We supply builders of welding cells, who bolt our equipment into their own machines and sell them on. They ask for a six-axis arc welding robot arm for small steel parts, standing on the cell's bed plate. Today their welders lose time when torch cables catch on fixtures, and after a crash they wait days for a technician.

The bed plates have M16 threads on a 300 mm square. Tools fit ISO 9409-1-63-4-M6. Wire comes on 15 kg spools to ISO 544, 270 mm across, and must ride on the arm with its feeder. The torch cable is 22 mm thick. Welding current must not return through the arm. The arm must hold still when power fails, and know its position after a night without it. If one of the three main axes runs away, it must not wreck the arm's structure.

The maker is a medium-sized machine builder with machining, sheet metal, painting and assembly, and with foundries, forges, moulders, gear cutters, heat treaters and drive suppliers within reach.

| Target | Value |
|---|---|
| Output | 400 a year |
| Load at the flange face, on its axis, besides the torch | 5 kg |
| Reach, from the foot's turning axis to the wrist's centre | 1441 mm |
| Swing about the foot | ±130° |
| Tool tilt; tool roll | ±95°; ±300° |
| Top speed, three main axes; three wrist axes | 200°/s; 300°/s |
| Repeatability at the torch | ±0.1 mm |
| Mass with feeder, torch and full spool | 250 kg at most |
| Supply | 220 V single phase, 2 kW |
| Surroundings | 0 to 45 °C, IP50 |
| Works cost, without cabinet and welding equipment | 7,000 euro at most |

---

**What the reach costs**

I put the shoulder 200 mm ahead of the turning axis and make the lower arm 600 mm long. The wrist's centre lies 606 mm ahead of the elbow and 210 mm above it, so the reach is 200 + 600 + √(606² + 210²) = 1441 mm.

The worst static case is the arm stretched out level. A kilogram at the wrist's centre then costs the shoulder 1.241 × 9.81 = 12.2 N m. A kilogram halfway up the lower arm costs 2.9 N m. Weight is therefore saved from the elbow outward, and money from the elbow down.

**Where the heavy things ride**

| Question | Chosen | Rejected | Why it loses |
|---|---|---|---|
| J3 drive | at the elbow | at the shoulder, with a push rod | saves 7.2 kg × 9.81 × 0.6 m = 42 N m of J2's 660, and adds a rod with bearings |
| Wire spool | on the turret | on the elbow | adds 15.7 × 9.81 × 0.6 = 92 N m; J2 would work at 95 % of its rating |
| Torch cable | along J4 and through the flange | outside the forearm | a loose loop has to follow tilt and roll, among the fixtures |
| J5 motor | inside the forearm, with a belt | on the tilt axis | stands at least 78 mm out of the fork's side |
| J1 to J3 reducers | solid, cables looped beside them | hollow, cables inside | dearer units, against the cost aim |

The feeder sits behind the elbow, so the torch cable enters J4 almost straight.

**Six drives against their loads**

| Axis | Needs | Motor and ratio | Rated at the joint |
|---|---|---|---|
| J1 | acceleration only | 2 kW, 129 | 6.4 × 129 × 0.8 = 660 N m |
| J2 | 533 N m | 2 kW, 129 | 660 N m |
| J3 | 180 N m | 750 W, 126 | 2.4 × 126 × 0.8 = 240 N m |
| J4 | 24 N m | 400 W, 1.6 × 50 | 45 N m after losses |
| J5 | 24 N m | 200 W, 80 | 0.64 × 80 × 0.7 = 36 N m |
| J6 | under 1 N m | 100 W, 50 × 65/39 | 9 × 65/39 = 15 N m, the reducer's limit |

The needs of J2 and J3 are estimates from link masses, still to be tested. The 24 N m is (5 × 0.205 + 2 × 0.35 + 7 × 0.1) × 9.81, for payload, torch and wrist.

J1 to J3 get cycloidal reducers with their own main bearings, rated 784, 784 and 245 N m. J4 to J6 get strain-wave units. Every motor has a brake: J2's holds 10 × 129 = 1290 N m and J3's 3.2 × 126 = 403 N m.

**A cable through two turning joints**

With the 22 mm cable on the axis and a 7 mm motor lead on each side, 15.5 mm out, J4's bore is filled to 15.5 + 3.5 = 19 mm radius. A stock size 32 unit has a 36 mm bore, which is too small. I order that unit with a 60 mm shaft bored 48. A fixed acetal sleeve, 45 outside and 41 inside, keeps the cables off the fast shaft.

The flange is hollow too, bored 40. J6's motor lies in a lobe beside it and turns it through a spur pair. The pair has 0.16 mm of backlash. The nozzle's end stands 101 mm off the roll axis, so that play would be 0.16 / 40.6 × 101 = 0.4 mm there. A loose gear leaf, pressed on the other flanks by three springs (3 × 95 N × 31 mm, about 9 N m), takes it up.

At J1 the two 20 mm harnesses roll as U-shaped loops between the drum and the pedestal.

**Stops meant to spare the castings**

At J2 a padded steel cup meets the arm at 117 mm radius. Peak drive torque loads it with 1500 / 0.117 = 12.8 kN. Its wall, 16 outside and 12 inside, is 88 mm² and yields at 88 × 235 = 20.7 kN. In a runaway it should fold over about 29 mm and take some 600 J, against an estimated 420 J in the arm moving at 200°/s. A runaway can reach the motor's 5000 rpm, which is 5000 × 6 / 129 = 233°/s, and then brings 420 × (233 / 200)² = 570 J. At the rear stop, 55° from upright, the stretched arm's weight adds 533 × sin 55° × 0.029 / 0.117 = 108 J, and 570 + 108 = 678 J is more than the cup can take. A drive that pushed on at its peak would add up to 1500 × 0.029 / 0.117 = 370 J. So it must be cut off and braked before the blow, or the cup must grow. J1 to J3 need limit switches ahead of their stops that cut the drives' power without the controller's help; their lead has to be worked out from the cut-off time, and costs some spare swing. J3's smaller cups take some 160 J against an estimated 137 J and 180 × 0.016 / 0.09 = 32 J of weight, so the same holds there. J1 has a 20 mm soft pin that should take 770 J as it bends, within 14°. All are changed from outside.

**Materials and processes for 400 a year**

This volume pays for casting patterns, but not for die-casting or moulding tools.

| Pieces | Material | Process |
|---|---|---|
| Base, turret, lower arm | cast iron | cored sand casting, machined |
| Elbow housing, forearm, wrist housing | A356 | cored sand casting, milled |
| Flat plates and lids, hood, harness clamps, spool bracket, keyed washer | S235 | laser, some bent |
| Sensor arm | 5052-H32 | laser |
| Forearm covers, lobe cap, gear case, torch holder and clamp, zero block | 6061-T6 | milled |
| Pulleys and rings, bearing retainer, spool spindle, torch adapter | 6061-T6 | turned |
| J6 gear, pinion, leaf | 42CrMo4 | turned, hobbed, induction hardened |
| Trunnion, tool flange, J5 clamp plate; stop blocks | C45 | turned; milled |
| Stop cups | S235 | turned |
| Cable sleeve, spool hub, knob; feeder pad | acetal | turned; laser |
| Insulating cup | phenolic laminate | turned |
| Mesh springs; brake spring | spring steel; stainless 304 | coiled |
| Battery board | FR4 | etched and placed |

Most cast walls get 1.2° of draft or more. Motor and reducer must share an axis, so I make the input seal wider than the motor's pilot: 100 against 95 mm at J1 and J2, 72 against 70 at J3. Both seats can then be bored from the reducer's side in one holding.

**Live wire, dust and lost counts**

Wire, feeder and torch stand at welding voltage. An acetal pad and bushes insulate the feeder. A laminate cup, bushes and a ceramic dowel insulate the torch. A lip seal closes the joint between drum and turret, and grommets and glands close the cable openings. One lithium cell under the base's box lid keeps all six encoder counts.

Motors, reducers, bearings, belts, seals, connectors, feeder and torch are bought.

**Building it and opening it again**

1. Fit J1's reducer and motor to the turret, lower it on to the base, screw the carrier from below, then anchor the foot.
2. Add J2's drive and stop, the lower arm, and the elbow housing with J3's drive.
3. Build the wrist on a bench, put it in the fork, and screw the forearm into the elbow.
4. Fit J4's motor and belt, the feeder on its plate and the cables. Set every axis at its zero with a pin or key, then fit the covers.
5. Add spool and torch.

**Check against the brief**

| Target | Verdict |
|---|---|
| 400 a year | to be tested; processes chosen for it |
| 5 kg | to be tested; J2 at 81 % and J3 at 75 % of rating by estimate |
| Reach | met, 1441 mm |
| Swing | to be tested: ±150° less the limit switches' lead leaves ±130° only if the drives are cut off within 20°, or 0.086 s at a runaway's 233°/s |
| Tilt; roll | met, −110° to +140° against ±95°; ±360° against ±300° |
| Speed | to be tested: 200°/s at J1 needs 200 × 129 / 6 = 4300 rpm, the highest need among the six, and the motors are rated at 3000 rpm. All six are therefore ordered for short runs at up to 5000 rpm; their torque at 4300 rpm is to be tested |
| Repeatability | to be tested |
| Mass | met, estimated 224 kg against 250 kg |
| Supply | 220 V met; 2 kW to be tested in a welding cycle |
| 0 to 45 °C, IP50 | to be tested |
| Standstill and position without power | to be tested; by estimate the brakes hold over twice the load, and the cell keeps the counts |
| Runaway of a main axis | not met at J2 and J3: J2's cup takes some 600 J against 570 + 108 + 370 = 1048 J, or 678 J if the drive is cut off at the blow; earlier braking or larger cups have to be worked out, then tested. J1's pin is to be tested, also with the drive pushing on |
| No welding current through the arm | to be tested; wire, feeder and torch are insulated |
| Bed plate, tool and spool fits | met: 18 mm holes on 300 mm, 63 mm circle, 50 mm hub |
| Torch cable clear of fixtures | to be tested; it runs inside the arm from J4 on, but bows in the open fork |
| Repair after a crash without a technician | to be tested; stops and zeros need none, but other repairs have to be tried and timed |
| Cost | not costed; solid reducers, iron below the elbow and laser-cut sheet serve it |

These weak spots stay open:

- J3's peak of 612 N m equals its reducer's limit; the servo stage must be set to cap it.
- J4 to J6 have only the controller's limits, no solid stops; what a runaway does to wrist and leads has to be worked out.
- The torch cable bends to an estimated 50 mm radius at full tilt; its life needs a test, and its maker must allow that radius.
- J4's reducer is a special order.
- J4's motor must be lifted out before its plug can be reached.
- J1's carrier screws are reached only from under the foot, so changing that reducer means unbolting the arm; buyers have yet to be asked whether they can.

**Nothing yet to stop a runaway drive or carry an unbolted arm**

The model that follows still lacks the switches. It also lacks lifting points on the turret, and a stand that holds the foot, and then the lifted turret, while someone works beneath; the loads and the folded pose have to be worked out. Switches, J2's and J3's cups, lifting points and stand hold up its release.

design.py (build123d, millimetres) builds the pieces and their assembly, and ends with product, the parts list, where each made piece names the folder of its shop programs. Its other words: bodies: what moves as one, the first standing still; joins: how the copies of a body hold; joints: a tree, each at 0 in the pose drawn; holds_by: the pair that keeps a setting, or hand, or load; couples: gears, screws, belts and cables; springs: their two ends; cables: drawn only; order: each copy with the way it comes from, and how far; show: about six seconds of the product at work; stands: false if it is held, hung or bolted down; mounted: what a wall, door or bench holds; yearly: how many are made in a year; spec: the ratings, loads, sizes and flows of such a product; drives: what moves each axis; tools: tool points with their payload; tolerances: datums, sizes and fits that matter, by piece. Part 1 of 5:

FILE: design.py
"""Six-axis arc welding arm with a hollow wrist: 5 kg, 1441 mm.

Every link has its own frame: x forward, y to the robot's left, z up, with the lower arm upright and the forearm level.
"""
import functools
import math
from collections import namedtuple

from build123d import *


# ---------------------------------------------------------------- axes
SHOULDER_X, SHOULDER_Z = 200, 450
ARM, ELBOW_RISE, FOREARM, WRIST = 600, 210, 606, 205
POSE = {"J1": 8, "J2": -23, "J3": 22.5, "J4": 0, "J5": 51, "J6": 0}
# the controller reads J2 less 90 and J3 plus 185
RANGE = {"J1": (-150, 150), "J2": (-55, 150), "J3": (-155, 85), "J4": (-120, 120), "J5": (-110, 140), "J6": (-360, 360)}

X, Y, Z = Vector(1, 0, 0), Vector(0, 1, 0), Vector(0, 0, 1)
DRAFT = 1.2
SLOPE = math.tan(math.radians(DRAFT))
CROWN = [math.tan(math.radians(a)) for a in (1.5, 2.6)]  # draft of the forearm's back and belly
FIT, LARGE_FIT = 0.03, 0.07  # a pilot is this much under its H7 bore; the second holds where a bore over 100 is milled
LEAD, RING_LEAD = 0.5, 1  # lead-in chamfers; the second where an O-ring enters
EDGE_BREAK = 0.3  # milled on the open cut edges of pieces that are too large to tumble, and left out of the solids
PITCH = {3: 0.5, 4: 0.7, 5: 0.8, 6: 1, 8: 1.25, 10: 1.5, 12: 1.75, 14: 2, 16: 2}
CLEAR = {3: 3.4, 4: 4.5, 5: 5.5, 6: 6.6, 8: 9, 10: 11, 12: 13.5, 14: 15.5, 16: 18}
HEAD = {3: 5.5, 4: 7, 5: 8.5, 6: 10, 8: 13, 10: 16, 12: 18, 14: 21, 16: 24}
SOCKET = {3: 2.5, 4: 3, 5: 4, 6: 5, 8: 6, 10: 8, 12: 10, 14: 12, 16: 14}
POINT = 0.5 / math.tan(math.radians(70))  # length of a 140 degree drill point, per mm of diameter

# ---------------------------------------------------------------- bought drives
Servo = namedtuple("Servo", "frame length flange pilot pcd screw shaft reach key")
MAIN_SERVO = Servo(100, 195, 12, 95, 115, 8, 19, 45, 6)
ELBOW_SERVO = Servo(80, 155, 8, 70, 90, 6, 19, 35, 6)
WRIST_SERVO = Servo(60, 100, 7, 50, 70, 5, 14, 30, 5)
TWIST_SERVO = WRIST_SERVO._replace(length=118)  # J4's has the same face as J5's, and twice its torque
ROLL_SERVO = Servo(40, 92, 5, 30, 46, 4, 8, 25, 3)
SERVO_PILOT, STATOR_END, BRAKE_END = 3, 0.6, 0.8  # the last two as parts of the length

# Compact cycloidal reducers, sizes 80N and 25N
# stand: from the motor's face to the case's seat; face: from that seat to the output face
Cycloid = namedtuple("Cycloid", "flange thick pcd screw body spigot face carrier out_screw out_x out_z stand ratio")
BIG = Cycloid(189, 24, 174, 8, 160, 12, 62, 138, 14, 42, 28, 80, 129)
SMALL = Cycloid(133, 20, 123, 5, 113, 10, 50, 94, 10, 31, 21, 94, 126)
CASE_SCREWS, CARRIER_PILOT = 16, 5
FACE_RING, FACE_RING_SEAT = (30, 2.5), (35, 2)  # the O-ring round a carrier's bore, and its recess
JACK_WELL, JACK_DEPTH, LIMITER_T, LUG_T = 20, 6, 1, 0.8
# The input gear's lip seal is wider than the motor's pilot, so that both are bored from the reducer's side, in one holding with its seat.
MAIN_SEAL, J3_SEAL, SEAL_SET, MOTOR_WALL, CORED_UNDER = (40, 100, 10), (35, 72, 10), 5, {BIG: 22, SMALL: 18}, 6

# ---------------------------------------------------------------- zero marks and end stops
# At an axis's zero a key lies in both notches of J2, J3, J4 or J6, or a pin passes both holes of J1 or J5.
MARK_W, MARK_DEPTH, MARK_RUN, J1_PIN_X, J5_PIN_AT = 6, 6, 12, 177, (39, 15)  # the last as radius and angle
OVERTRAVEL = 1.5  # degrees from the end of a range to the buffer
# J1: a soft steel pin in the turret's lug meets the connector box. It bends at 20 to 27 kN, which is 110 MPa in the lug,
# and takes the 570 J of the stretched arm at top speed within 10 degrees, or 770 J at the motor's 5000 rpm within 14; then it is replaced.
STOP_R, STOP_Z, STOP_LUG, STOP_LUG_TOP, STOP_PIN, STOP_SOCKET, STOP_SLEEVE = 207, 222, 48, 268, (20, 100), 38, (28, 50)
# J2 and J3: each end of the range has a soft steel cup with a polyurethane pad. It bears the drive's peak (13 and 7 kN), and in a runaway it
# folds at an even force: J2's at 21 kN over 29 mm, J3's at 10 kN over 16 mm. That is 610 and 160 J, against 420 and 97 J of the stretched arm
# with its payload at top speed, and 570 and 137 J at the motors' 5000 rpm. A folded cup is seen, and changed, from outside
Cup = namedtuple("Cup", "d length")
J2_CUP, J3_CUP, CUP_BORE, CUP_FOOT, BUFFER_D, BUFFER_T = Cup(16, 48), Cup(14.5, 26), 12, 3, 16, 4
# J2's cups stand on a block on the turret's neck, and meet the ends of the flare between the arm's hub and its shank
J2_STOP_RING, J2_STOP_T, J2_STOP_ENDS, J2_STOP_ANGLES, J2_CUP_R, J2_CUP_RISE = (110, 133), 18, (191, 255), (215, 231), 117, 10
FLARE_R, FLARE_SLOPE = (100, 130, 175), 42  # its root, the end of its top, and its foot; degrees
# J3's stand on a lug of the arm, and meet a block on the elbow housing
J3_STOP_R, J3_STOP_W, J3_STOP_T, J3_STOP_ENDS, J3_STOP_ANGLES = 90, 22, 23, (31, 87), (40, 78)
J3_LUG_R, J3_LUG_ENDS = 110, (252, 296)  # on the lower arm's inner face

# ---------------------------------------------------------------- base
FOOT, FOOT_T, FOOT_R, ANCHORS, BASE_PARTING = 356, 25, 14, 300, 22
DRUM_R, DRUM_TOP, DRUM_WALL, DRUM_FLOOR, DRUM_FLAT = 172, 215, 12, 16, 40
BOX_X, BOX_Y, BOX_TOP, BOX_FLOOR, BOX_ROOM_Y, BOX_FRONT = -284, 87, 200, 34, 68, -174
PEDESTAL_R, DECK = 80, 22
GREASE_ANGLE, GREASE_Z, GREASE_WAY, GREASE_PIPE = 126, 142, 6, (13, 95)  # J1's inlet lies clear of the harness's rolling bend
PLATE_T, CONNECTOR_Z, BOARD_Z = 4, 78, 150
BOARD, BOARD_CORNER, BOARD_HOLES, BOARD_T, STANDOFF = (90, 44), 2, (80, 34), 1.6, 10
BOARD_INLET, BOARD_OUTLET = (33, 0), (0, -12)
ZERO_BLOCK, ZERO_BLOCK_Z, ZERO_SPAN = (16, 30, 36), 192, 19
SEAM = 2  # gap between two links

# ---------------------------------------------------------------- turret
DISC_R, DISC_Z, DISC_ROOF, DISC_TOP = 168, DRUM_TOP + SEAM, 271, 286
J1_MOTOR_Z = DISC_Z + BIG.stand
J1_FACE_Z = DISC_Z - BIG.face
COLLAR_R, COLLAR_BORE, COLLAR_Z, COLLAR_SLOPE = 83, 144, 364, 0.56
BARREL_R, BARREL_RIGHT, BARREL_LEFT, J2_MOTOR_Y = 107, -42, 66, 70
J2_SEAT_Y = J2_MOTOR_Y - BIG.stand
J2_FACE_Y = J2_SEAT_Y - BIG.face
NECK = [(62, 262, 0), (146, 238, 0), (176, 297, 60), (250, 358, 0), (200, 450, 0), (112, 428, 0), (62, 399, 0)]
NECK_ROOM = [(112, 258, 0), (142, 258, 0), (164, 305, 20), (190, 330, 5), (134, 348, 30), (95, 392, 5), (95, 300, 10)]
LUG_X, LUG_FLAT_X, LUG_Y, SIDE_PAD_Y, CLIP_FLAT_Z = -198, -158, 68, 172, 281
HOOD_T, HOOD_TOP, HOOD_FRONT, HOOD_BOTTOM = 3, 336, -134, 226
SLOT_ENDS, SLOT_COVER_Z, SLOT_GLAND, SLOT_GROMMET, GROMMET_D = (160, 204), 282, (125, 164), (130, 200), 36  # places as radius and angle

# ---------------------------------------------------------------- lower arm
ARM_PARTING, UPPER_HUB_R = -102, 68
ARM_SIDE = [(0, 0, BARREL_R), (224, 162, -160), (952, 320, -900), (0, ARM, UPPER_HUB_R), (-300, 482, -250), (-236, 150, -160)]
ARM_OUTSIDE = [(-120, -112, 0), (95, -174, 500), (440, -174, 700), (690, -112, 0)]  # z, y, radius
ARM_INSIDE = [(690, -72, 0), (560, -72, 200), (470, -86, 400), (230, -86, 500), (90, -62, 100), (-120, -62, 0)]
ARM_ROOM = [(70, -48, 40, -152, -92), (150, -62, 50, -161, -82), (260, -57, 46, -165, -92), (400, -45, 43, -162, -94), (480, -41, 46, -153, -92),
            (545, -36, 40, -139, -104)]
LOWER_POCKET, LOWER_FLOOR = [(0, 0, 77), (-10, 72, 36)], -90
UPPER_POCKET, UPPER_FLOOR = [(0, ARM, 50), (0, ARM - 56, 28)], -102
POCKET_RIBS, RIB_T, RIB_H = (58, ARM - 48), 6, 6  # z
ARM_PADS, PAD_Y, PAD_SPAN = [(-12, 160), (2, 466)], -177, 54  # x, z

# ---------------------------------------------------------------- elbow housing
ELBOW_Y, ELBOW_WALL, ELBOW_HUB_R, SHELF_Z, SHELF_X, SHELF_Y = 60, 7, 88, 181, -16, 62
ELBOW_SIDE = [(0, 0, ELBOW_HUB_R), (38, -84, 10), (365, -148, -300), (222, 134, 10), (215, 168, 10), (-2, 168, 10), (-222, 190, -200)]
ELBOW_ROOM = [(-30, 89, 0), (52, 76, 30), (92, 10, 6), (135, 60, 100), (206, 127, 3), (176, 131, 4), (176, 172, 0), (-4, 172, 0), (-14, 128, 100)]
J3_SEAT_Y = ELBOW_Y - SMALL.stand
J3_FACE_Y = J3_SEAT_Y - SMALL.face
J3_MOTOR_TURN, CONNECTOR_AT, J3_GLAND_AT, OPENING_Y = 14, (108, 122), (14, 140), 46
TUBE_R, TUBE_REAR, TUBE_FRONT, TUBE_BORE = 80, 122, 239, 128
# Hollow strain-wave unit, size 32. Its stock shaft (45, with a bore of 36) would not pass torch cable and leads, so the shaft is made to order:
# as wide as the bore of the size's flexible bearing
J4_CASE, J4_CASE_PCD, J4_OUT, J4_OUT_PCD, J4_SHAFT, J4_BORE, J4_SHAFT_PCD = 112, 100, 142, 132, 60, 48, 54
J4_WALL_X, J4_SEAT_X, J4_RING_X, J4_FACE_X, J4_SHAFT_X, J4_RATIO = 184, 198, 222, 244, 150, 50
J4_PLATE_T, J4_PLATE_PCD, J4_PLATE_TRAVEL, BARREL_COVER_T, LID_T, LID_REAR = 5, 142, 2, 4, 5, -140
SLEEVE, SLEEVE_BORE, SLEEVE_FLANGE, SLEEVE_PCD = 45, 41, 108, 96

# ---------------------------------------------------------------- belts, HTD 5M
BELT_PITCH, BELT_W, BELT_T, PITCH_LINE = 5, 9, 1.7, 0.57
GROOVE_DEPTH, GROOVE_R, GROOVE_FLANK, TIP_R, TOPPING = 2.16, 1.6, 6, 0.48, 0.4  # the HTD 5M groove; the blank is larger by the last
SMALL_TEETH, LARGE_TEETH = 30, 48
PULLEY_HUB, PULLEY_HUB_L, PULLEY_RIM, PULLEY_RIM_T, PULLEY_FACE, PULLEY_NOSE = 30, 8, 52, 1.5, 11.5, 36
PULLEY_L, PULLEY_GAP, LARGE_PULLEY_L = PULLEY_HUB_L + PULLEY_RIM_T + PULLEY_FACE, 11, 16
J4_CENTRES, J5_CENTRES, BELT_ANGLE = 88.9, 230, 17.5  # belts of 375 and 610
J4_MOTOR_X, J4_MOTOR_Z = TUBE_REAR - J4_PLATE_T, ELBOW_RISE - J4_CENTRES

# ---------------------------------------------------------------- forearm
ROOT_X, SIDE_Y, COVER_T, COVER_EDGE, NOSE_R, RIGHT_NOSE_R = TUBE_FRONT + SEAM, 98, 8, 6, 52, 50
# x, half width, bottom, top, radius of the upper and of the lower edges
FOREARM_ROWS = [(ROOT_X - 6, 80, -80, 80, 76, 76), (256, 80, -80, 81, 75, 76), (276, 84, -69, 96, 60, 64), (298, 90, -37, 112, 44, 40),
                (330, 95, -8, 121, 28, 20), (370, 96, 3, 124.5, 18, 12), (420, 96, 0, 110, 16, 11), (480, 96, -16, 85.5, 14, 11),
                (545, 96, -38, 62, 12, 10), (FOREARM - 8, 96, -52, 52, 10, 10)]
# The hump's wall of 7 swells to 10 beside its riser, as a way for the metal to the far side's rim and beam
HUMP_ROWS = [(250, 56, -56, 56, 52, 52), (262, 59, -58, 60, 54, 54), (280, 77, -52, 90, 52, 50), (300, 83, -23, 105, 37, 30), (330, 86, 1, 112, 20, 12),
             (370, 86, 13, 114.5, 9, 4), (426, 86, 8, 98, 8, 4)]
SLOT_X, SLOT_LEFT, SLOT_RIGHT, LEFT_NOSE_Y, CONDUIT_WAY, CONDUIT_X = 434, 54, -66, 45, 52, 284
# covers and pockets: circles along the belt line, measured back from the pitch axis
Cover = namedtuple("Cover", "side circles screws")
BELT_COVER = Cover(1, [(0, 0, NOSE_R), (252, 0, 45), (205, 0, 45), (108, 338, -300)],
                   [(26, -46.8), (30, 42.5), (108, 33.5), (125, -44), (281, 28.5), (281, -28.5)])
CABLE_COVER = Cover(-1, [(0, 0, 43), (176, -5, 36), (98, 228, -200)], [(-38.5, 0), (90, 23.6), (90, -37.5), (207.5, -5)])
LAND, LEFT_FLOOR, RIGHT_FLOOR, J5_PLATE_T, J5_EARS = 9, 66, -74, 5, 42
# housed strain-wave unit, size 20: eight M5 through its flange, and eight M6 round a 14 H7 recess in its output
J5_FLANGE, J5_FLANGE_T, J5_PCD, J5_BODY, J5_OUT, J5_OUT_PCD, J5_FACE_Y, J5_RATIO = 93, 10, 82, 72, 56, 32, 40, 80
J5_SCREWS, J5_PILOT, J5_PILOT_DEPTH, PRONG_T, J5_CLAMP_D, J5_CLAMP_T = 8, 14, 5, 10, 42, 3
J5_BEARING, TRUNNION_FLANGE, TRUNNION_PCD, TRUNNION_PILOT, TRUNNION_BORE, TRUNNION_T = (35, 47, 7), 66, 57, 48, 26, 5  # 6807

# ---------------------------------------------------------------- wrist
RING_R, RING_X, JOINT_X, CASE_END, LOBE_END, NOSE_END = 57, 94, 116, 172, 166, 186
MODULE, PINION_TEETH, GEAR_TEETH, GEAR_X, GEAR_W, LEAF_T, BACKLASH = 1.25, 39, 65, 128, 17, 8, 0.08
J6_CENTRES, LOBE_ANGLE = MODULE * (PINION_TEETH + GEAR_TEETH) / 2, 117.5
LOBE_Y, LOBE_Z = J6_CENTRES * math.cos(math.radians(LOBE_ANGLE)), J6_CENTRES * math.sin(math.radians(LOBE_ANGLE))
LOBE, LOBE_CORNER, LOBE_TAPER, LOBE_REAR, LOBE_BORE, LOBE_CAP_PCD = 69, 17, 2, -26, 56, 65
PRONG_IN, PRONG_OUT, PRONG_R, HUB_OUT, HUB_IN, HUB_R, HUB_BORE = 28, 43, 40, -64, -26, 36, 43
# strain-wave unit, size 14, of the high-torque kind (9 N m)
J6_PILOT, J6_FLANGE, J6_FLANGE_T, J6_SCREWS, J6_MOTOR_X, J6_FACE_X, J6_OUT, J6_OUT_PCD, J6_RATIO = 58, 58, 5, 46, 80, 125, 34, 24, 50
J6_BEARING, BEARING_X, RING_GAP = (60, 90, 13), 156, 0.3  # crossed rollers; the gap lets flange and retainer clamp their rings
REAR_SEAL, FRONT_SEAL, SPINDLE_BORE, SPINDLE_PCD, CASE_PCD = (50, 62, 7), (68, 80, 8), 42, 52, 101
FLANGE_D, FLANGE_PCD, FLANGE_BORE = 80, 63, 40  # ISO 9409-1-63-4-M6

# ---------------------------------------------------------------- welding kit
CUP_D, CUP_SKIRT, CUP_T, ADAPTER_D, ADAPTER_T, ADAPTER_FLAT = 112, 17, 3, 80, 14, 36
ADAPTER_BORE, TONGUE_W, TONGUE_L, TONGUE_SPAN = 44, 30, 40, (26, 18)  # the adapter's tongue, on which the holder is dowelled
BUSH_D, BUSH_L, BUSH_RIM, BUSH_RIM_T, FEEDER_PAD_T = 8, 7, 12, 2, 3  # these keep the welding current off the arm
ADAPTER_X, SADDLE_X, HOLDER_END, HOLDER_W, HOLDER_T, GRIP_D, CAP_TOP, CLAMP_GAP = WRIST + CUP_T, 320, 362, 48, 22, 30, 21, 1
NECK_X, NECK_BEND, NECK_R, NECK_D, NOZZLE_AT, NOZZLE_L, STICK_OUT, GAS_WAY = 486, 42, 70, 18, 36, 88, 90, 6
SPOOL_AT, SPOOL_D, SPOOL_W, SPOOL_BORE, SPOOL_GAP = (-98, 425), 270, 100, 52, 14
SPOOL_HUB_D, DRIVE_PIN_R = 50, 44.5  # ISO 544: bores from 50.5, widths to 103
BRACKET_T, BRACKET_BEND, BRACKET_TOP, BRACKET_REACH, BRACKET_SHELF, GUIDE_AT = 8, 12, 636, 322, (-168, -52), (-128, 286)
FEEDER_SCREWS = [(x, y) for x in (-120, -34) for y in (-38, 38)]
WELD_PLUG_AT, WELD_PLUG_D = (340, -244), 30
HARNESS_D, HARNESS_R, TRUNK_R, INNER_TRUNK_R, CLAMP_T, CLAMP_W, CLAMP_SQUEEZE = 20, 130, 139, 113, 2, 16, 0.6
CLIP_RISE, CLIP_WEB, FLOOR_CLIP_ANGLE = 19, 3.5, 130
TORCH_CABLE_D, POWER_D, J3_POWER_D, LEAD_D, LEAD_PLAY = 22, 10, 8, 7, 0.2  # LEAD_D: an encoder's cable, or a wrist motor's hybrid
MAIN_LEADS = [(-5.5, 0, POWER_D), (0, -8.5, LEAD_D), (5.5, 0, POWER_D), (0, 8.5, LEAD_D)]  # side by side in their glands
J3_LEADS, SLEEVE_LEADS = [(5, -4, J3_POWER_D), (-4, -5, LEAD_D)], [(side * 15, 4, LEAD_D) for side in (1, -1)]


# ================================================================ sketches and features
def polar(r, angle):
    return r * math.cos(math.radians(angle)), r * math.sin(math.radians(angle))


def spread(count, first=0.0):
    return [first + 360 * k / count for k in range(count)]


def at(point, out, turn=0.0):
    """A place whose z points along out. Its x lies along X, or along Y if out is X."""
    return Plane(point, x_dir=Y if abs(Vector(out).X) > 0.9 else X, z_dir=out).location * Rot(0, 0, turn)


def circle_of(place, pcd, angles):
    return [(place * Pos(*polar(pcd / 2, a))).position for a in angles]


def outline(circles, inset=0.0):
    """A face whose edge runs anticlockwise round circles (u, v, r) like a belt; r below 0 is a hollow, 0 a corner."""
    circles = [(Vector(u, v), r - inset if r else 0) for u, v, r in circles]
    runs = []
    for (a, ra), (b, rb) in zip(circles, circles[1:] + circles[:1]):
        way = (b - a).normalized().rotate(Axis.Z, -math.degrees(math.asin((rb - ra) / (b - a).length)))
        right = Vector(way.Y, -way.X)
        runs.append((a + right * ra, b + right * rb, way, rb))
    edges = []
    for (start, end, way, r), after in zip(runs, runs[1:] + runs[:1]):
        edges.append(Edge.make_line(start, end))
        if r:
            edges.append(Edge.make_tangent_arc(end, way, after[0]))
    return Face(Wire(edges))


def polygon(corners):
    """A face through corners (u, v, radius), anticlockwise."""
    circles = []
    for before, (u, v, r), after in zip(corners[-1:] + corners[:-1], corners, corners[1:] + corners[:1]):
        a, b = (Vector(p[0] - u, p[1] - v).normalized() for p in (before, after))
        centre = Vector(u, v) + (a + b).normalized() * (r / math.sin(math.radians(a.get_angle(b) / 2)))
        circles.append((centre.X, centre.Y, math.copysign(r, b.cross(a).Z)))
    return outline(circles)


def rect(u0, u1, v0, v1, r=0.0):
    return polygon([(u0, v0, r), (u1, v0, r), (u1, v1, r), (u0, v1, r)])


def square(size, r=0.0):
    return rect(-size / 2, size / 2, -size / 2, size / 2, r)


def disc(r, u=0.0, v=0.0):
    return Face(Wire.make_circle(r, Plane((u, v, 0))))


def arc_slot(r, width, start, end):
    """A slot with round ends along an arc about the origin."""
    spot = lambda radius, angle: Vector(*polar(radius, angle))
    tip = lambda angle, way: spot(r, angle) + spot(width / 2, angle + 90 * way)
    out, inner, middle = r + width / 2, r - width / 2, (start + end) / 2
    arcs = [(spot(out, start), spot(out, middle), spot(out, end)), (spot(out, end), tip(end, 1), spot(inner, end)),
            (spot(inner, end), spot(inner, middle), spot(inner, start)), (spot(inner, start), tip(start, -1), spot(out, start))]
    return Face(Wire([Edge.make_three_point_arc(*a) for a in arcs]))


def sector(inner, outer, start, end, corner=0.0, back=0.0):
    """A piece of a ring about the origin; its ends may lie back from their radii, and its outer corners may be rounded."""
    ends = lambda r: (start + math.degrees(math.asin(back / r)), end - math.degrees(math.asin(back / r)))
    arc = lambda r, a, b: Edge.make_three_point_arc(*(Vector(*polar(r, angle)) for angle in (a, (a + b) / 2, b)))
    rim, hole = arc(outer, *ends(outer)), arc(inner, *ends(inner)[::-1])
    face = Face(Wire([rim, Edge.make_line(rim @ 1, hole @ 0), hole, Edge.make_line(hole @ 1, rim @ 0)]))
    return face.fillet_2d(corner, [v for v in face.vertices() if Vector(v).length > (inner + outer) / 2]) if corner else face


def slot(u, v, width, travel, angle=0):
    return Pos(u, v) * Rot(0, 0, angle) * outline([(-travel / 2, 0, width / 2), (travel / 2, 0, width / 2)])


def prism(sketch, axis, start, end, taper=0.0):
    """A sketch drawn in (y, z), (x, z) or (x, y), from start to end along X, Y or Z; it narrows by taper."""
    face = {"X": Plane.YZ, "Y": Plane.XZ, "Z": Plane.XY}[axis].location * sketch
    way = {"X": X, "Y": Y, "Z": Z}[axis]
    face, run = face.translate(way * start), way * (end - start)
    if not taper:
        return Solid.extrude(face, run)
    return Solid.extrude_taper(face if face.normal_at().dot(run) > 0 else -face, run, taper)


def pad(sketch, axis, start, end, taper=0.0, mode=Mode.ADD):
    add(prism(sketch, axis, start, end, taper), mode=mode)


def cut(sketch, axis, start, end):
    pad(sketch, axis, start, end, mode=Mode.SUBTRACT)


def drafted(sketch, low, high, parting=0.0):
    """A sketch in (x, z), drawn both ways from a parting plane across y."""
    return prism(sketch, "Y", parting, low, DRAFT).fuse(prism(sketch, "Y", parting, high, DRAFT))


def spun(profile, place=Location()):
    """A solid of revolution through points (diameter, z)."""
    return place * Solid.revolve(Face(Wire.make_polygon([(d / 2, 0, z) for d, z in profile])), 360, Axis.Z)


def coved(profile, place=Location()):
    """The same through corners (diameter, z, radius)."""
    corners = [(d / 2, z, r) for d, z, r in profile]
    turn = sum(a[0] * b[1] - a[1] * b[0] for a, b in zip(corners, corners[1:] + corners[:1]))
    return place * Solid.revolve(Plane.XZ.location * polygon(corners[::1 if turn > 0 else -1]), 360, Axis.Z)


def cove(r, z, size):
    """The blend at the foot of an upright round wall."""
    return coved([(2 * r - 4, z - 1, 0), (2 * (r + size) + 0.2, z - 1, 0), (2 * (r + size) + 0.2, z, 0), (2 * r, z, size), (2 * r, z + size + 0.1, 0),
                  (2 * r - 4, z + size + 0.1, 0)])


def turned(profile, place=Location(), mode=Mode.ADD):
    add(spun(profile, place), mode=mode)


def tube(outer, inner, start, end):
    return [(inner, start), (outer, start), (outer, end), (inner, end)]


def stepped(steps, lead=LEAD):
    """The outside of a turned piece: steps (diameter, from, to) along z, with a chamfer on each free corner."""
    points = []
    for k, (d, a, b) in enumerate(steps):
        low, high = k == 0 or steps[k - 1][0] < d, k == len(steps) - 1 or steps[k + 1][0] < d
        points += [(d - 2 * lead, a), (d, a + lead)] if low else [(d, a)]
        points += [(d, b - lead), (d - 2 * lead, b)] if high else [(d, b)]
    return points


def rod(steps, lead=LEAD):
    return [(0, steps[0][1]), *stepped(steps, lead), (0, steps[-1][2])]


def bored(steps, lead=LEAD):
    """The same for a bore."""
    return [(-d, z) for d, z in stepped([(-d, a, b) for d, a, b in steps], lead)]


Turned = namedtuple("Turned", "outside inside")


def lathe(shape):
    ends = shape.inside or [(0, shape.outside[0][1]), (0, shape.outside[-1][1])]
    turned(shape.outside + ends[::-1])


# A stepped bore in a face: steps are (diameter, depth); those in fits get a lead-in and a finishing pass.
Seat = namedtuple("Seat", "at out steps fits lead", defaults=(LEAD,))
# A group of like holes. kind: drill, tap or ream; sink: (diameter, depth) of a counterbore or spot face.
Holes = namedtuple("Holes", "points out d depth kind sink pitch", defaults=("drill", None, None))
# A zero notch in a face: the middle of its round end, and the way that it runs out.
Mark = namedtuple("Mark", "at out way depth", defaults=(MARK_DEPTH,))


def tapped(points, out, d, depth, sink=None, pitch=None):
    return Holes(points, out, d, depth, "tap", sink, pitch or PITCH[d])


def clear(points, out, screw, depth, sink=None):
    return Holes(points, out, CLEAR[screw], depth, "drill", sink)


def first_drill(holes):
    """Diameter and depth of the drill that comes before the tap or reamer."""
    if holes.kind == "tap":
        return round((holes.d - holes.pitch) * 20) / 20, holes.depth + 2 * holes.pitch
    return (round((holes.d - 0.2) * 20) / 20, holes.depth + 1) if holes.kind == "ream" else (holes.d, holes.depth)


def drill(*groups):
    for holes in groups:
        d, depth = first_drill(holes)
        wide, deep = holes.sink or (holes.d, 0)
        above = 4 if holes.sink else 0.5
        profile = [(0, above), (wide, above), *([(wide, -deep), (holes.d, -deep)] if holes.sink else []), (holes.d, -holes.depth),
                   *([(d, -holes.depth), (d, -depth)] if d < holes.d else []), (0, -depth - POINT * d)]
        add([spun(profile, at(p, holes.out)) for p in holes.points], mode=Mode.SUBTRACT)


def bore(*seats):
    for seat in seats:
        profile, top = [(0, 0)], 0
        for d, depth in seat.steps:
            profile += [(d + 2 * seat.lead, -top), (d, -top - seat.lead)] if d in seat.fits else [(d, -top)]
            profile.append((d, -depth))
            top = depth
        turned(profile + [(0, -top)], at(seat.at, seat.out), Mode.SUBTRACT)


def notch(mark):
    face = Plane(mark.at, x_dir=mark.way, z_dir=mark.out).location * slot(MARK_RUN / 2, 0, MARK_W, MARK_RUN)
    extrude(face, mark.depth, dir=-mark.out, mode=Mode.SUBTRACT)


def level(part, axis, value):
    """The edges of a part that lie in one plane across an axis."""
    return [e for e in part.edges() if all(abs(getattr(e.position_at(t), axis) - value) < 1e-4 for t in (0, 0.3, 0.6, 1))]


def blend(part, radius, where=lambda middle: True):
    """Rounds the edges that the last feature made."""
    fillet([e for e in part.edges(Select.NEW) if where(e.center())], radius)


def even(rows, count):
    """Rows at even steps of their first number, on curves that pass through the given ones and never overshoot them."""
    rates = [[(v - u) / (b[0] - a[0]) for u, v in zip(a, b)] for a, b in zip(rows, rows[1:])]
    slopes = [rates[0], *([2 * p * q / (p + q) if p * q > 0 else 0 for p, q in zip(a, b)] for a, b in zip(rates, rates[1:])), rates[-1]]
    out = []
    for i in range(count):
        x = rows[0][0] + i * (rows[-1][0] - rows[0][0]) / (count - 1)
        k = max(j for j in range(len(rates)) if rows[j][0] <= x)
        h = rows[k + 1][0] - rows[k][0]
        t = (x - rows[k][0]) / h
        out.append([(1 + 2 * t) * (1 - t) ** 2 * a + t * (1 - t) ** 2 * h * p + t * t * (3 - 2 * t) * b + t * t * (t - 1) * h * q
                    for a, b, p, q in zip(rows[k], rows[k + 1], slopes[k], slopes[k + 1])])
    return out


def crowned(x, half, bottom, top, upper, lower):
    """A rounded section across x whose top and bottom fall away from the parting at y = 0."""
    high = top - (half - upper) * CROWN[0] - upper * math.hypot(1, CROWN[0])
    low = bottom + (half - lower) * CROWN[1] + lower * math.hypot(1, CROWN[1])
    circles = [(0, bottom, 0), (half - lower, low, lower), (half - upper, high, upper), (0, top, 0), (upper - half, high, upper), (lower - half, low, lower)]
    return Plane.YZ.offset(x).location * outline(circles).outer_wire()


def involute(teeth):
    """The outline of a spur gear with a tooth on +x."""
    pitch = MODULE * teeth / 2
    base, root, tip = pitch * math.cos(math.radians(20)), pitch - 1.25 * MODULE, pitch + MODULE
    unwound = lambda r: math.tan(math.acos(base / r)) - math.acos(base / r)
    half = lambda r: math.degrees((math.pi * MODULE / 2 - BACKLASH) / (2 * pitch) + unwound(pitch) - unwound(r))
    low = pitch - 0.9 * MODULE
    flank = [(root, half(low) + math.degrees(0.3 * MODULE / root)), *((r, half(r)) for r in (low, pitch - 0.4 * MODULE, pitch + 0.3 * MODULE, tip))]
    edges = []
    for a in spread(teeth):
        up, down = [Vector(*polar(r, a - h)) for r, h in flank], [Vector(*polar(r, a + h)) for r, h in flank[::-1]]
        edges += [Edge.make_line(*up[:2]), Edge.make_three_point_arc(up[1], up[3], up[4]), Edge.make_line(up[4], down[0]),
                  Edge.make_three_point_arc(down[0], down[1], down[3]), Edge.make_line(*down[3:]),
                  Edge.make_line(down[4], Vector(*polar(root, a + 360 / teeth - flank[0][1])))]
    return Face(Wire(edges))


# ================================================================ seats that the main joints share
def case_holes(unit, seat):
    return circle_of(seat, unit.pcd, spread(CASE_SCREWS))


def carrier_holes(unit, face):
    return [(face * Pos(x * unit.out_x, z * unit.out_z)).position for x in (-1, 1) for z in (-1, 0, 1)]


def jack_points(unit, face):
    """Where screws push a link off the carrier; they also hold the casting on the mill"""
    return [(face * Pos(u, v * round(0.35 * unit.carrier))).position for u in ((-14, 14) if unit is BIG else (0,)) for v in (-1, 1)]


def jack_wells(holes, height):
    return [spun([(0, 0), (JACK_WELL, 0), (JACK_WELL + 2, height), (0, height)], at(p, holes.out)) for p in holes.points]


def servo_holes(servo, face):
    return circle_of(face, servo.pcd, spread(4, 45))


def motor_seat(servo, point, out):
    return Seat(point, out, [(servo.pilot, SEAL_SET + 1)], (servo.pilot,))


def seal_seat(unit, seal, motor):
    """The seat of the input gear's lip seal, which is pressed in from the grease room"""
    wall = MOTOR_WALL[unit]
    return Seat(motor.at - motor.out * wall, -motor.out, [(seal[1], wall - SEAL_SET)], (seal[1],))


def carrier_steps(unit, depth):
    """The carrier's pilot, and the O-ring's recess in its floor."""
    return [(unit.carrier, depth), (FACE_RING_SEAT[0], depth + FACE_RING_SEAT[1])]


def chamber(unit, servo, wide, stock):
    """The cored grease room between motor and reducer, measured from the motor's face"""
    throat, end, wall, neck = unit.body - 12, -unit.stand - stock - 1, MOTOR_WALL[unit], servo.pilot - CORED_UNDER
    return [(0, stock + 1, 0), (neck, stock + 1, 0), (neck, -wall, 0), (wide - 40, -wall, 8), (wide, -32, 6), (wide, 32 - unit.stand, 6),
            (throat, 22 - unit.stand, 4), (throat, end, 0), (0, end, 0)]


def cup_hole(centre, normal, angle, side, r, back):
    """The thread of a stop cup whose axis touches a circle at an angle; its seat lies back from there, and side 1 looks anticlockwise."""
    radial = X.rotate(Axis((0, 0, 0), normal), angle)
    out = normal.cross(radial) * side
    return tapped([Vector(centre) + radial * r - out * back], out, 6, 11)


# ================================================================ base
BASE_DOWN = at((0, 0, J1_FACE_Z - DECK), -Z)
BASE_TOP_SEATS = [Seat((0, 0, J1_FACE_Z + CARRIER_PILOT), Z, carrier_steps(BIG, CARRIER_PILOT), (BIG.carrier,))]
DUST_SEAT = Seat((0, 0, DRUM_TOP), Z, [(320, 4)], ())
ANCHOR_HOLES = clear([Vector(x, y, FOOT_T) for x in (-ANCHORS / 2, ANCHORS / 2) for y in (-ANCHORS / 2, ANCHORS / 2)], Z, 16, FOOT_T + 1, (34, 2))
FOOT_DOWELS = Holes([Vector(x, side * y, 0) for x, y in ((ANCHORS / 2, ANCHORS / 2 - 28), (28 - ANCHORS / 2, ANCHORS / 2)) for side in (-1, 1)], -Z, 10,
                    FOOT_T + 1, "ream")
J1_OUT_HOLES = clear(carrier_holes(BIG, BASE_DOWN * Pos(0, 0, 2)), -Z, 14, DECK + 3, (24, 2))
LID_HOLES = tapped([Vector(x, y, BOX_TOP) for x in (-268, -216) for y in (-75, 75)], Z, 4, 10.5)
PLATE_HOLES = tapped([Vector(BOX_X, y, z) for y in (-76, 76) for z in (42, 110, 178)], -X, 4, 10.5)
ZERO_FACE_X = 168
ZERO_HOLES = tapped([Vector(ZERO_FACE_X, k * ZERO_SPAN / 2, ZERO_BLOCK_Z + k * ZERO_SPAN / 2) for k in (-1, 1)], X, 4, 8)
ZERO_DOWELS = Holes([Vector(p.X, -p.Y, p.Z) for p in ZERO_HOLES.points], X, 4, 7, "ream")
EARTH_HOLE = tapped([Vector(-250, 100 * SLOPE - BOX_Y, BASE_PARTING + 100)], (-Y).rotate(Axis.X, -DRAFT), 8, 20)
BASE_JACKS = tapped(jack_points(BIG, Pos(0, 0, J1_FACE_Z - JACK_DEPTH)), Z, 8, DECK - JACK_DEPTH + 5)
FLOOR_CLIP_HOLES = tapped([Vector(*polar(r, FLOOR_CLIP_ANGLE), DRUM_FLOOR) for r in (TRUNK_R, INNER_TRUNK_R)], Z, 5, 10)
LUG_HOLE = tapped([Vector(-205, -42, BOX_FLOOR)], Z, 4, 8.5)  # for the earth wire
# J1's grease goes in under the reducer, through a pipe in the drum and a way in the deck, and comes out at a plug on the turret
GREASE_OUT = Vector(*polar(1, GREASE_ANGLE))
GREASE_INLET = tapped([GREASE_OUT * (PEDESTAL_R - 1) + Z * GREASE_Z], GREASE_OUT, 10, 11, None, 1)
GREASE_WAYS = [Holes([GREASE_OUT * (DRUM_R - 2) + Z * GREASE_Z], GREASE_OUT, GREASE_PIPE[0] + 0.5, DRUM_WALL + 4),
               Holes(GREASE_INLET.points, GREASE_OUT, GREASE_WAY, PEDESTAL_R + 2), Holes([Z * J1_FACE_Z], Z, GREASE_WAY, J1_FACE_Z - GREASE_Z)]
BOX_WINDOW = rect(-BOX_ROOM_Y, BOX_ROOM_Y, 44, 176, 10)


@functools.cache
def base_body(stock=0):
    with BuildPart() as p:
        pad(disc(DRUM_R), "Z", BASE_PARTING, DRUM_TOP + stock, DRAFT)
        pad(rect(BOX_X - 5, -100, -BOX_Y, BOX_Y, 8), "Z", BASE_PARTING, BOX_TOP - 2, DRAFT)
        blend(p, 8, lambda middle: middle.Z > FOOT_T and abs(middle.Y) > 40)
        add(cove(DRUM_R - 0.4, FOOT_T - 0.3, 5))
        pad(square(FOOT, FOOT_R), "Z", BASE_PARTING, -stock, DRAFT)
        pad(square(FOOT, FOOT_R), "Z", BASE_PARTING, FOOT_T, 20)
        pad(rect(0, DRUM_R + 1.5, -DRUM_FLAT / 2 - 4, DRUM_FLAT / 2 + 4, 6), "Z", BASE_PARTING, DRUM_TOP - 2, DRAFT)
        pad(rect(-DRUM_FLAT / 2, DRUM_FLAT / 2, -DRUM_R - 1.5, DRUM_R + 1.5, 6), "Z", BASE_PARTING, DRUM_TOP - 2, DRAFT)
        pad(rect(BOX_X - 1, BOX_FRONT, 4 - BOX_Y, BOX_Y - 4, 4), "Z", BOX_TOP - 3, BOX_TOP + stock, DRAFT)
    return p.part


@functools.cache
def base_room(stock=0):
    """The ring in which the harness rolls, and the connector box"""
    wall, top, rim = 2 * (DRUM_R - DRUM_WALL), J1_FACE_Z + CARRIER_PILOT + stock, DRUM_TOP + stock + 1
    with BuildPart() as p:
        add(coved([(0, top, 0), (2 * PEDESTAL_R - 4, top, 0), (2 * PEDESTAL_R + 4, DRUM_FLOOR, 10), (wall, DRUM_FLOOR, 8), (wall - 10, rim, 0), (0, rim, 0)]))
        pad(rect(-BOX_ROOM_Y, BOX_ROOM_Y, BOX_FLOOR, 182, 10), "X", -200, -120)
        pad(rect(BOX_X + 12, BOX_FRONT - 12, -BOX_ROOM_Y, BOX_ROOM_Y, 10), "Z", BOX_FLOOR, BOX_TOP + stock + 1)
        pad(BOX_WINDOW, "X", BOX_X - 6, BOX_X + 20)
        add(jack_wells(BASE_JACKS, JACK_DEPTH + CARRIER_PILOT + stock + 1))
    return p.part


def pedestal_room(stock=0):
    deck = J1_FACE_Z - DECK - 2
    return coved([(0, -stock - 1, 0), (146, -stock - 1, 0), (134, deck, 4), (0, deck, 0)])


def make_base():
    with BuildPart() as p:
        add(base_body())
        add([base_room(), pedestal_room()], mode=Mode.SUBTRACT)
        cut(rect(-100, 100, 0, DRUM_TOP), "X", BOX_X, BOX_X - 10)
        cut(rect(-30, 30, ZERO_BLOCK_Z - 20, DRUM_TOP + 1), "X", ZERO_FACE_X, ZERO_FACE_X + 10)
        bore(*BASE_TOP_SEATS, DUST_SEAT)
        drill(ANCHOR_HOLES, FOOT_DOWELS, J1_OUT_HOLES, LID_HOLES, PLATE_HOLES, ZERO_HOLES, ZERO_DOWELS, EARTH_HOLE, BASE_JACKS, FLOOR_CLIP_HOLES, LUG_HOLE,
              GREASE_INLET, *GREASE_WAYS)
    return p.part


# ================================================================ turret
J1_SEAT, J1_MOTOR = at((0, 0, DISC_Z), -Z), at((0, 0, J1_MOTOR_Z), -Z, -90)
J2_SEAT, J2_MOTOR = at((SHOULDER_X, J2_SEAT_Y, SHOULDER_Z), -Y), at((SHOULDER_X, J2_MOTOR_Y, SHOULDER_Z), -Y, -90)
J1_CASE_SEAT = Seat((0, 0, DISC_Z), -Z, [(BIG.body, BIG.spigot + 1)], (BIG.body,), RING_LEAD)
J2_CASE_SEAT = Seat((SHOULDER_X, BARREL_RIGHT, SHOULDER_Z), -Y,
                    [(BIG.flange + 2, J2_SEAT_Y - BARREL_RIGHT), (BIG.body, J2_SEAT_Y - BARREL_RIGHT + BIG.spigot + 1)], (BIG.body,), RING_LEAD)
J1_MOTOR_SEAT, J2_MOTOR_SEAT = motor_seat(MAIN_SERVO, J1_MOTOR.position, Z), motor_seat(MAIN_SERVO, J2_MOTOR.position, Y)
J1_SEAL_SEAT, J2_SEAL_SEAT = (seal_seat(BIG, MAIN_SEAL, seat) for seat in (J1_MOTOR_SEAT, J2_MOTOR_SEAT))
J1_MOTOR_FACE = Seat((0, 0, J1_MOTOR_Z + 3), Z, [(COLLAR_BORE - 6, 3)], ())
J1_CASE_HOLES, J2_CASE_HOLES = tapped(case_holes(BIG, J1_SEAT), -Z, 8, 18), tapped(case_holes(BIG, J2_SEAT), -Y, 8, 18)
J1_MOTOR_HOLES, J2_MOTOR_HOLES = tapped(servo_holes(MAIN_SERVO, J1_MOTOR), Z, 8, 15), tapped(servo_holes(MAIN_SERVO, J2_MOTOR), Y, 8, 15)
STOP_TIP = STOP_R + STOP_LUG / 2
J1_STOP_HOLE = Holes([Vector(STOP_R, 0, STOP_Z)], -Z, STOP_PIN[0], STOP_SOCKET, "ream")
J1_STOP_TAP = tapped([Vector(STOP_TIP, 0, STOP_Z + STOP_SOCKET - 10)], X, 10, (STOP_LUG - STOP_PIN[0]) / 2 + 5)
J1_PIN_HOLE = Holes([Vector(J1_PIN_X, 0, STOP_Z)], -Z, 6, 10, "ream")
J2_TURRET_MARK = Mark(Vector(SHOULDER_X + BARREL_R - 1, BARREL_RIGHT, SHOULDER_Z), -Y, X)
J2_STOP_SEAT, J2_STOP_MIDDLE, J2_STOP_R = at((SHOULDER_X, BARREL_RIGHT, SHOULDER_Z), -Y), sum(J2_STOP_ENDS) / 2, sum(J2_STOP_RING) / 2
J2_CUP_BACK = (J2_CUP.length + BUFFER_T) / 2  # a cup's middle lies on the radius of its end
J2_STOP_PAD = Pos(SHOULDER_X, SHOULDER_Z) * sector(BARREL_R - 4, J2_STOP_RING[1] + 0.5, *J2_STOP_ENDS, 3, J2_CUP_BACK - 0.5)
J2_STOP_HOLES = tapped(circle_of(J2_STOP_SEAT, 2 * J2_STOP_R, J2_STOP_ANGLES), -Y, 10, 20.5)
J2_STOP_DOWEL = Holes(circle_of(J2_STOP_SEAT, 2 * J2_STOP_R, [J2_STOP_MIDDLE]), -Y, 12, 14, "ream")
NECK_HOLES = tapped([Vector(x, BARREL_RIGHT + 3, z) for x, z in ((166, 334), (192, 337))], -Y, 6, 6)
SLOT_COVER_HOLES = tapped([Vector(*polar(HARNESS_R, end + past), SLOT_COVER_Z) for end, past in zip(SLOT_ENDS, (-17, 17))], Z, 5, 13.5)
HOOD_HOLES = [tapped([Vector(-182, s * LUG_Y, z) for z in (240, 268)], Y * s, 5, 12) for s in (-1, 1)]
SIDE_PAD_HOLES = tapped([Vector(0, -SIDE_PAD_Y, z) for z in (242, 264)], -Y, 6, 9)
BRACKET_HOLES = tapped([Vector(x, SIDE_PAD_Y, z) for x in (-28, 28) for z in (238, 266)], Y, 8, 14)
J1_GREASE = tapped([Vector(0, y, DISC_TOP - 1) for y in (-92, 92)], Z, 10, 24, (16, 2), 1)  # outlet and vent
J2_GREASE = tapped([Vector(SHOULDER_X - 80, BARREL_LEFT, SHOULDER_Z)], Y, 10, 24, (16, 2), 1)
# these hold the casting on the mill, and are plugged after
DISC_HOLES = tapped([Vector(x, y, DISC_TOP - abs(y) * SLOPE) for x in (-64, 64) for y in (-114, 114)], Z, 8, 16)
CLIP_FLAT = rect(-40, 40, -SIDE_PAD_Y - 12, -110, 11)
DECK_CLIP_HOLE = tapped([Vector(0, -TRUNK_R, CLIP_FLAT_Z)], Z, 5, 13)
NECK_PORT = (128, 318, 28)  # x, z, diameter
TURRET_PADS = [(rect(-18, 18, 228, 278, 5), -SIDE_PAD_Y), (rect(-44, 44, 226, 279, 6), SIDE_PAD_Y)]


def cable_slot():
    return arc_slot(HARNESS_R, 44, *SLOT_ENDS)


def slot_cover_outline(play=0.0):
    return arc_slot(HARNESS_R, 56 + 2 * play, SLOT_ENDS[0] - 10, SLOT_ENDS[1] + 10)


@functools.cache
def turret_body(stock=0):
    collar_top = lambda x: COLLAR_Z + COLLAR_SLOPE * x
    with BuildPart() as deck:
        pad(disc(DISC_R), "Z", DISC_Z - stock, DISC_TOP + 1)
        fillet(level(deck, "Z", DISC_TOP + 1), 8)
        add(drafted(rect(-200, 200, 150, DISC_TOP), -180, 180), mode=Mode.INTERSECT)
    with BuildPart() as collar:
        pad(disc(COLLAR_R), "Z", DISC_TOP - 20, 420)
        add(drafted(polygon([(-100, 240, 0), (100, 240, 0), (100, collar_top(100), 0), (-100, collar_top(-100), 0)]), -90, 90), mode=Mode.INTERSECT)
    with BuildPart() as neck:
        add(drafted(polygon(NECK), BARREL_RIGHT + 3, BARREL_LEFT - 6))
        fillet(level(neck, "Y", BARREL_RIGHT + 3) + level(neck, "Y", BARREL_LEFT - 6), 8)
    with BuildPart() as barrel:
        add(drafted(disc(BARREL_R, SHOULDER_X, SHOULDER_Z), BARREL_RIGHT, BARREL_LEFT))
        fillet(level(barrel, "Y", BARREL_LEFT), 12)
        pad(Pos(SHOULDER_X, SHOULDER_Z) * square(MAIN_SERVO.frame + 8, 10), "Y", BARREL_LEFT - 1, J2_MOTOR_Y + stock, 3)
    with BuildPart() as p:
        add(barrel.part)
        add(neck.part)
        blend(p, 8)
        if stock:
            pad(disc(BARREL_R - 1.2, SHOULDER_X, SHOULDER_Z), "Y", BARREL_RIGHT, BARREL_RIGHT - stock)
        pad(J2_STOP_PAD, "Y", BARREL_RIGHT + 6, BARREL_RIGHT - stock)
        add([deck.part, collar.part, cove(COLLAR_R - 0.3, DISC_TOP - 2.2, 10)])
        add(drafted(rect(LUG_X, -140, STOP_Z, 280, 5), -LUG_Y - 2.5, LUG_Y + 2.5))
        lug = [(150, STOP_Z - 2, 4), (STOP_TIP, STOP_Z - 2, 4), (STOP_TIP, STOP_LUG_TOP, 8), (186, STOP_LUG_TOP, 10), (186, 320, 0), (150, 320, 0)]
        add(drafted(polygon(lug), -STOP_LUG / 2, STOP_LUG / 2))
        for sketch, y in TURRET_PADS:
            pad(sketch, "Y", math.copysign(150, y), y + math.copysign(stock, y), 2)
    return p.part


@functools.cache
def turret_room(stock=0):
    """The ring under the disc with its cable slot, and the hollow neck with its port"""
    low, roof = DISC_Z - stock - 1, DISC_ROOF
    with BuildPart() as p:
        add(coved([(212, low, 0), (308, low, 0), (306, roof, 8), (214, roof, 8)]))
        pad(cable_slot(), "Z", roof - 10, DISC_TOP + 1)
        pad(polygon(NECK_ROOM), "Y", BARREL_RIGHT + 15, BARREL_LEFT - 18)
        cut(disc(J2_STOP_RING[1], SHOULDER_X, SHOULDER_Z), "Y", BARREL_RIGHT, BARREL_RIGHT + 29)
        pad(disc(NECK_PORT[2] / 2, *NECK_PORT[:2]), "Y", BARREL_RIGHT + 2, 0)
    return p.part

@functools.cache
def j1_room(stock=0):
    with BuildPart() as p:
        add(coved(chamber(BIG, MAIN_SERVO, 190, stock), at(J1_MOTOR.position, Z)))
        pad(disc((MAIN_SERVO.pilot - CORED_UNDER) / 2), "Z", J1_MOTOR_Z, J1_MOTOR_Z + 5)
        pad(disc(COLLAR_BORE / 2), "Z", J1_MOTOR_Z + 3, 425)
    return p.part


def j2_room(stock=0):
    return coved(chamber(BIG, MAIN_SERVO, 186, stock), at(J2_MOTOR.position, Y))


def make_turret():
    with BuildPart() as p:
        add(turret_body())
        add([turret_room(), j1_room(), j2_room()], mode=Mode.SUBTRACT)
        cut(rect(DISC_R + 3, STOP_TIP + 1, -STOP_LUG, STOP_LUG), "Z", STOP_Z, STOP_Z - 5)
        cut(slot_cover_outline(0.5), "Z", SLOT_COVER_Z, DISC_TOP + 2)
        cut(CLIP_FLAT, "Z", CLIP_FLAT_Z, DISC_TOP + 2)
        notch(J2_TURRET_MARK)
        for side in (-1, 1):
            cut(rect(LUG_X - 1, LUG_FLAT_X, DISC_Z, DISC_TOP), "Y", side * LUG_Y, side * (LUG_Y + 3))
        bore(J1_CASE_SEAT, J2_CASE_SEAT, J1_MOTOR_FACE, J1_MOTOR_SEAT, J2_MOTOR_SEAT, J1_SEAL_SEAT, J2_SEAL_SEAT)
        drill(J1_CASE_HOLES, J2_CASE_HOLES, J1_MOTOR_HOLES, J2_MOTOR_HOLES, J1_STOP_HOLE, *HOOD_HOLES, SIDE_PAD_HOLES, BRACKET_HOLES, J1_GREASE, J2_GREASE,
              DISC_HOLES, DECK_CLIP_HOLE, J1_STOP_TAP, J1_PIN_HOLE, NECK_HOLES, SLOT_COVER_HOLES, J2_STOP_HOLES, J2_STOP_DOWEL)
    return p.part


# ================================================================ lower arm
LOWER_HUB_Y, UPPER_HUB_Y = BARREL_RIGHT - SEAM, -ELBOW_Y - SEAM
J2_FACE, J3_FACE = at((0, J2_FACE_Y, 0), -Y), at((0, J3_FACE_Y, ARM), -Y)
LOWER_RELIEF = BIG.body + 3
RELIEF_SEAT = Seat((0, LOWER_HUB_Y, 0), Y, [(LOWER_RELIEF, LOWER_HUB_Y - J2_FACE_Y - CARRIER_PILOT)], ())
ARM_SEATS = [Seat((0, J2_FACE_Y + CARRIER_PILOT, 0), Y, carrier_steps(BIG, CARRIER_PILOT), (BIG.carrier,)),
             Seat((0, UPPER_HUB_Y, ARM), Y, [(SMALL.body + 4, UPPER_HUB_Y - J3_FACE_Y - CARRIER_PILOT), *carrier_steps(SMALL, UPPER_HUB_Y - J3_FACE_Y)],
                  (SMALL.carrier,))]
ARM_JACKS = tapped(jack_points(BIG, J2_FACE * Pos(0, 0, JACK_DEPTH)) + jack_points(SMALL, J3_FACE * Pos(0, 0, JACK_DEPTH)), Y, 8, 15)
J2_OUT_HOLES = clear(carrier_holes(BIG, at((0, LOWER_FLOOR, 0), -Y)), -Y, 14, 19, (24, 2))
J3_OUT_HOLES = clear(carrier_holes(SMALL, at((0, UPPER_FLOOR, ARM), -Y)), -Y, 10, 19, (18, 2))
HUB_GREASE = tapped([Vector(0, LOWER_FLOOR, 0), Vector(0, UPPER_FLOOR, ARM)], -Y, 10, 21, (22, 2), 1)
PAD_HOLES = [tapped([Vector(x + k * PAD_SPAN / 2, PAD_Y, z) for k in (-1, 0, 1)], -Y, 5, 12) for x, z in ARM_PADS]
ARM_MARKS = Mark(Vector(BARREL_R - 1, LOWER_HUB_Y, 0), Y, X), Mark(Vector(1 - UPPER_HUB_R, UPPER_HUB_Y, ARM), Y, -X)
# the radii of the arm that lie on those of J2's stop block when a buffer touches
FLARE_ENDS = [(a + end + side * OVERTRAVEL) % 360 for a, end, side in zip(J2_STOP_ENDS[::-1], RANGE["J2"][::-1], (1, -1))]
# J3's block meets a buffer on each flank of the lug, face to face: the angle of its end there, and the side that it comes from
J3_HITS = [(a - end + side * OVERTRAVEL, -side) for a, end, side in zip(J3_STOP_ENDS, RANGE["J3"][::-1], (-1, 1))]
J3_FLANK_DEPTH, J3_CUP_BACK = J3_STOP_T - 1, J3_CUP.length + BUFFER_T
J3_FLANK = [(78, -J3_CUP_BACK), (122, -J3_CUP_BACK), (122, 44), (59, 44)]
J3_FLANKS = [Pos(0, ARM) * Rot(0, 0, angle) * polygon([(u, side * v, 6) for u, v in J3_FLANK][::side]) for angle, side in J3_HITS]
J3_CUP_HOLES = [cup_hole((0, UPPER_HUB_Y - J3_FLANK_DEPTH / 2, ARM), -Y, *hit, J3_STOP_R, J3_CUP_BACK) for hit in J3_HITS]


def arm_flare():
    """It rises from the shank's inner face to just under the hub's."""
    root, crest, foot = FLARE_R
    top = LOWER_HUB_Y - 1
    low = top - (foot - crest) * math.tan(math.radians(FLARE_SLOPE))
    with BuildPart() as p:
        add(coved([(0, low, 0), (2 * foot, low, 0), (2 * crest, top, 10), (0, top, 0)], at((0, 0, 0), Y)))
        pad(sector(root, foot + 5, *FLARE_ENDS, back=J2_CUP_BACK), "Y", low - 1, top + 1, DRAFT, Mode.INTERSECT)
        pad(outline(ARM_SIDE, 2), "Y", low - 1, top + 1, DRAFT, Mode.INTERSECT)
    return p.part


@functools.cache
def arm_body(stock=0):
    plan = polygon([(y, z, r) for z, y, r in ARM_OUTSIDE + ARM_INSIDE][::-1])
    with BuildPart() as p:
        add(drafted(outline(ARM_SIDE), -185, -50, ARM_PARTING))
        pad(plan, "X", -150, 150, mode=Mode.INTERSECT)
        fillet([e for e in p.edges() if max(e.position_at(t).Y for t in (0, 0.5, 1)) < ARM_PARTING - 5], 11)
        fillet([e for e in p.edges() if min(e.position_at(t).Y for t in (0, 0.5, 1)) > ARM_PARTING + 5], 12)
        pad(disc(BARREL_R - 0.4), "Y", ARM_PARTING + 2, LOWER_HUB_Y + stock, DRAFT)
        add(arm_flare())
        pad(disc(UPPER_HUB_R - 0.4, 0, ARM), "Y", ARM_PARTING + 2, UPPER_HUB_Y + stock, DRAFT)
        pad(Pos(0, ARM) * sector(UPPER_HUB_R - 3, J3_LUG_R, *J3_LUG_ENDS, 4), "Y", ARM_PARTING + 10, UPPER_HUB_Y + stock, DRAFT)
        pad(disc(LOWER_RELIEF / 2 - 2), "Y", LOWER_HUB_Y + 4, J2_FACE_Y + CARRIER_PILOT, 2, Mode.SUBTRACT)
        add(jack_wells(ARM_JACKS, 34), mode=Mode.SUBTRACT)
        for x, z in ARM_PADS:
            pad(rect(x - 38, x + 38, z - 12, z + 12, 6), "Y", PAD_Y + 16, PAD_Y - stock, 6)
    return p.part


@functools.cache
def arm_room():
    with BuildPart() as p:
        loft([Pos(0, 0, z) * rect(x0, x1, y0, y1, 12) for z, x0, x1, y0, y1 in even(ARM_ROOM, 9)])
        for pocket, floor, rib in zip((LOWER_POCKET, UPPER_POCKET), (LOWER_FLOOR, UPPER_FLOOR), POCKET_RIBS):
            pad(outline(pocket, -2), "Y", -190, floor, 2)
            pad(rect(-80, 80, rib - RIB_T / 2, rib + RIB_T / 2), "Y", floor + 1, floor - RIB_H, 5, Mode.SUBTRACT)
    return p.part


def make_lower_arm():
    with BuildPart() as p:
        add(arm_body())
        add(arm_room(), mode=Mode.SUBTRACT)
        bore(RELIEF_SEAT, *ARM_SEATS)
        for flank, mark in zip(J3_FLANKS, ARM_MARKS):
            cut(flank, "Y", UPPER_HUB_Y, UPPER_HUB_Y - J3_FLANK_DEPTH)
            notch(mark)
        drill(J2_OUT_HOLES, J3_OUT_HOLES, HUB_GREASE, ARM_JACKS, *J3_CUP_HOLES, *PAD_HOLES)
    return p.part


# ================================================================ elbow housing
J3_SEAT, J3_MOTOR = at((0, J3_SEAT_Y, 0), -Y), at((0, ELBOW_Y, 0), -Y, 90 + J3_MOTOR_TURN)
J4_AXIS = lambda x, out=X: at((x, 0, ELBOW_RISE), out)
J3_CASE_SEAT = Seat((0, -ELBOW_Y, 0), -Y, [(SMALL.flange + 2, J3_SEAT_Y + ELBOW_Y), (SMALL.body, J3_SEAT_Y + ELBOW_Y + SMALL.spigot + 1)], (SMALL.body,),
                    RING_LEAD)
J3_MOTOR_SEAT = motor_seat(ELBOW_SERVO, J3_MOTOR.position, Y)
J3_SEAL_SEAT = seal_seat(SMALL, J3_SEAL, J3_MOTOR_SEAT)
J4_SEAT = Seat((TUBE_FRONT, 0, ELBOW_RISE), X, [(J4_OUT + 4, TUBE_FRONT - J4_SEAT_X - 4), (J4_CASE, TUBE_FRONT - J4_SEAT_X), (82, TUBE_FRONT - J4_WALL_X + 4)],
               (J4_CASE,))
J4_BACK_FACE = 116  # diameter of the face under the screw heads
J3_CASE_HOLES, J3_MOTOR_HOLES = tapped(case_holes(SMALL, J3_SEAT), -Y, SMALL.screw, 17), tapped(servo_holes(ELBOW_SERVO, J3_MOTOR), Y, 6, 10)
J4_CASE_HOLES = clear(circle_of(J4_AXIS(J4_SEAT_X), J4_CASE_PCD, spread(12, 15)), X, 5, J4_SEAT_X - J4_WALL_X + 1)
J4_PLATE_HOLES = tapped(circle_of(J4_AXIS(TUBE_REAR), J4_PLATE_PCD, (10, 60, 120, 170)), -X, 5, 13)
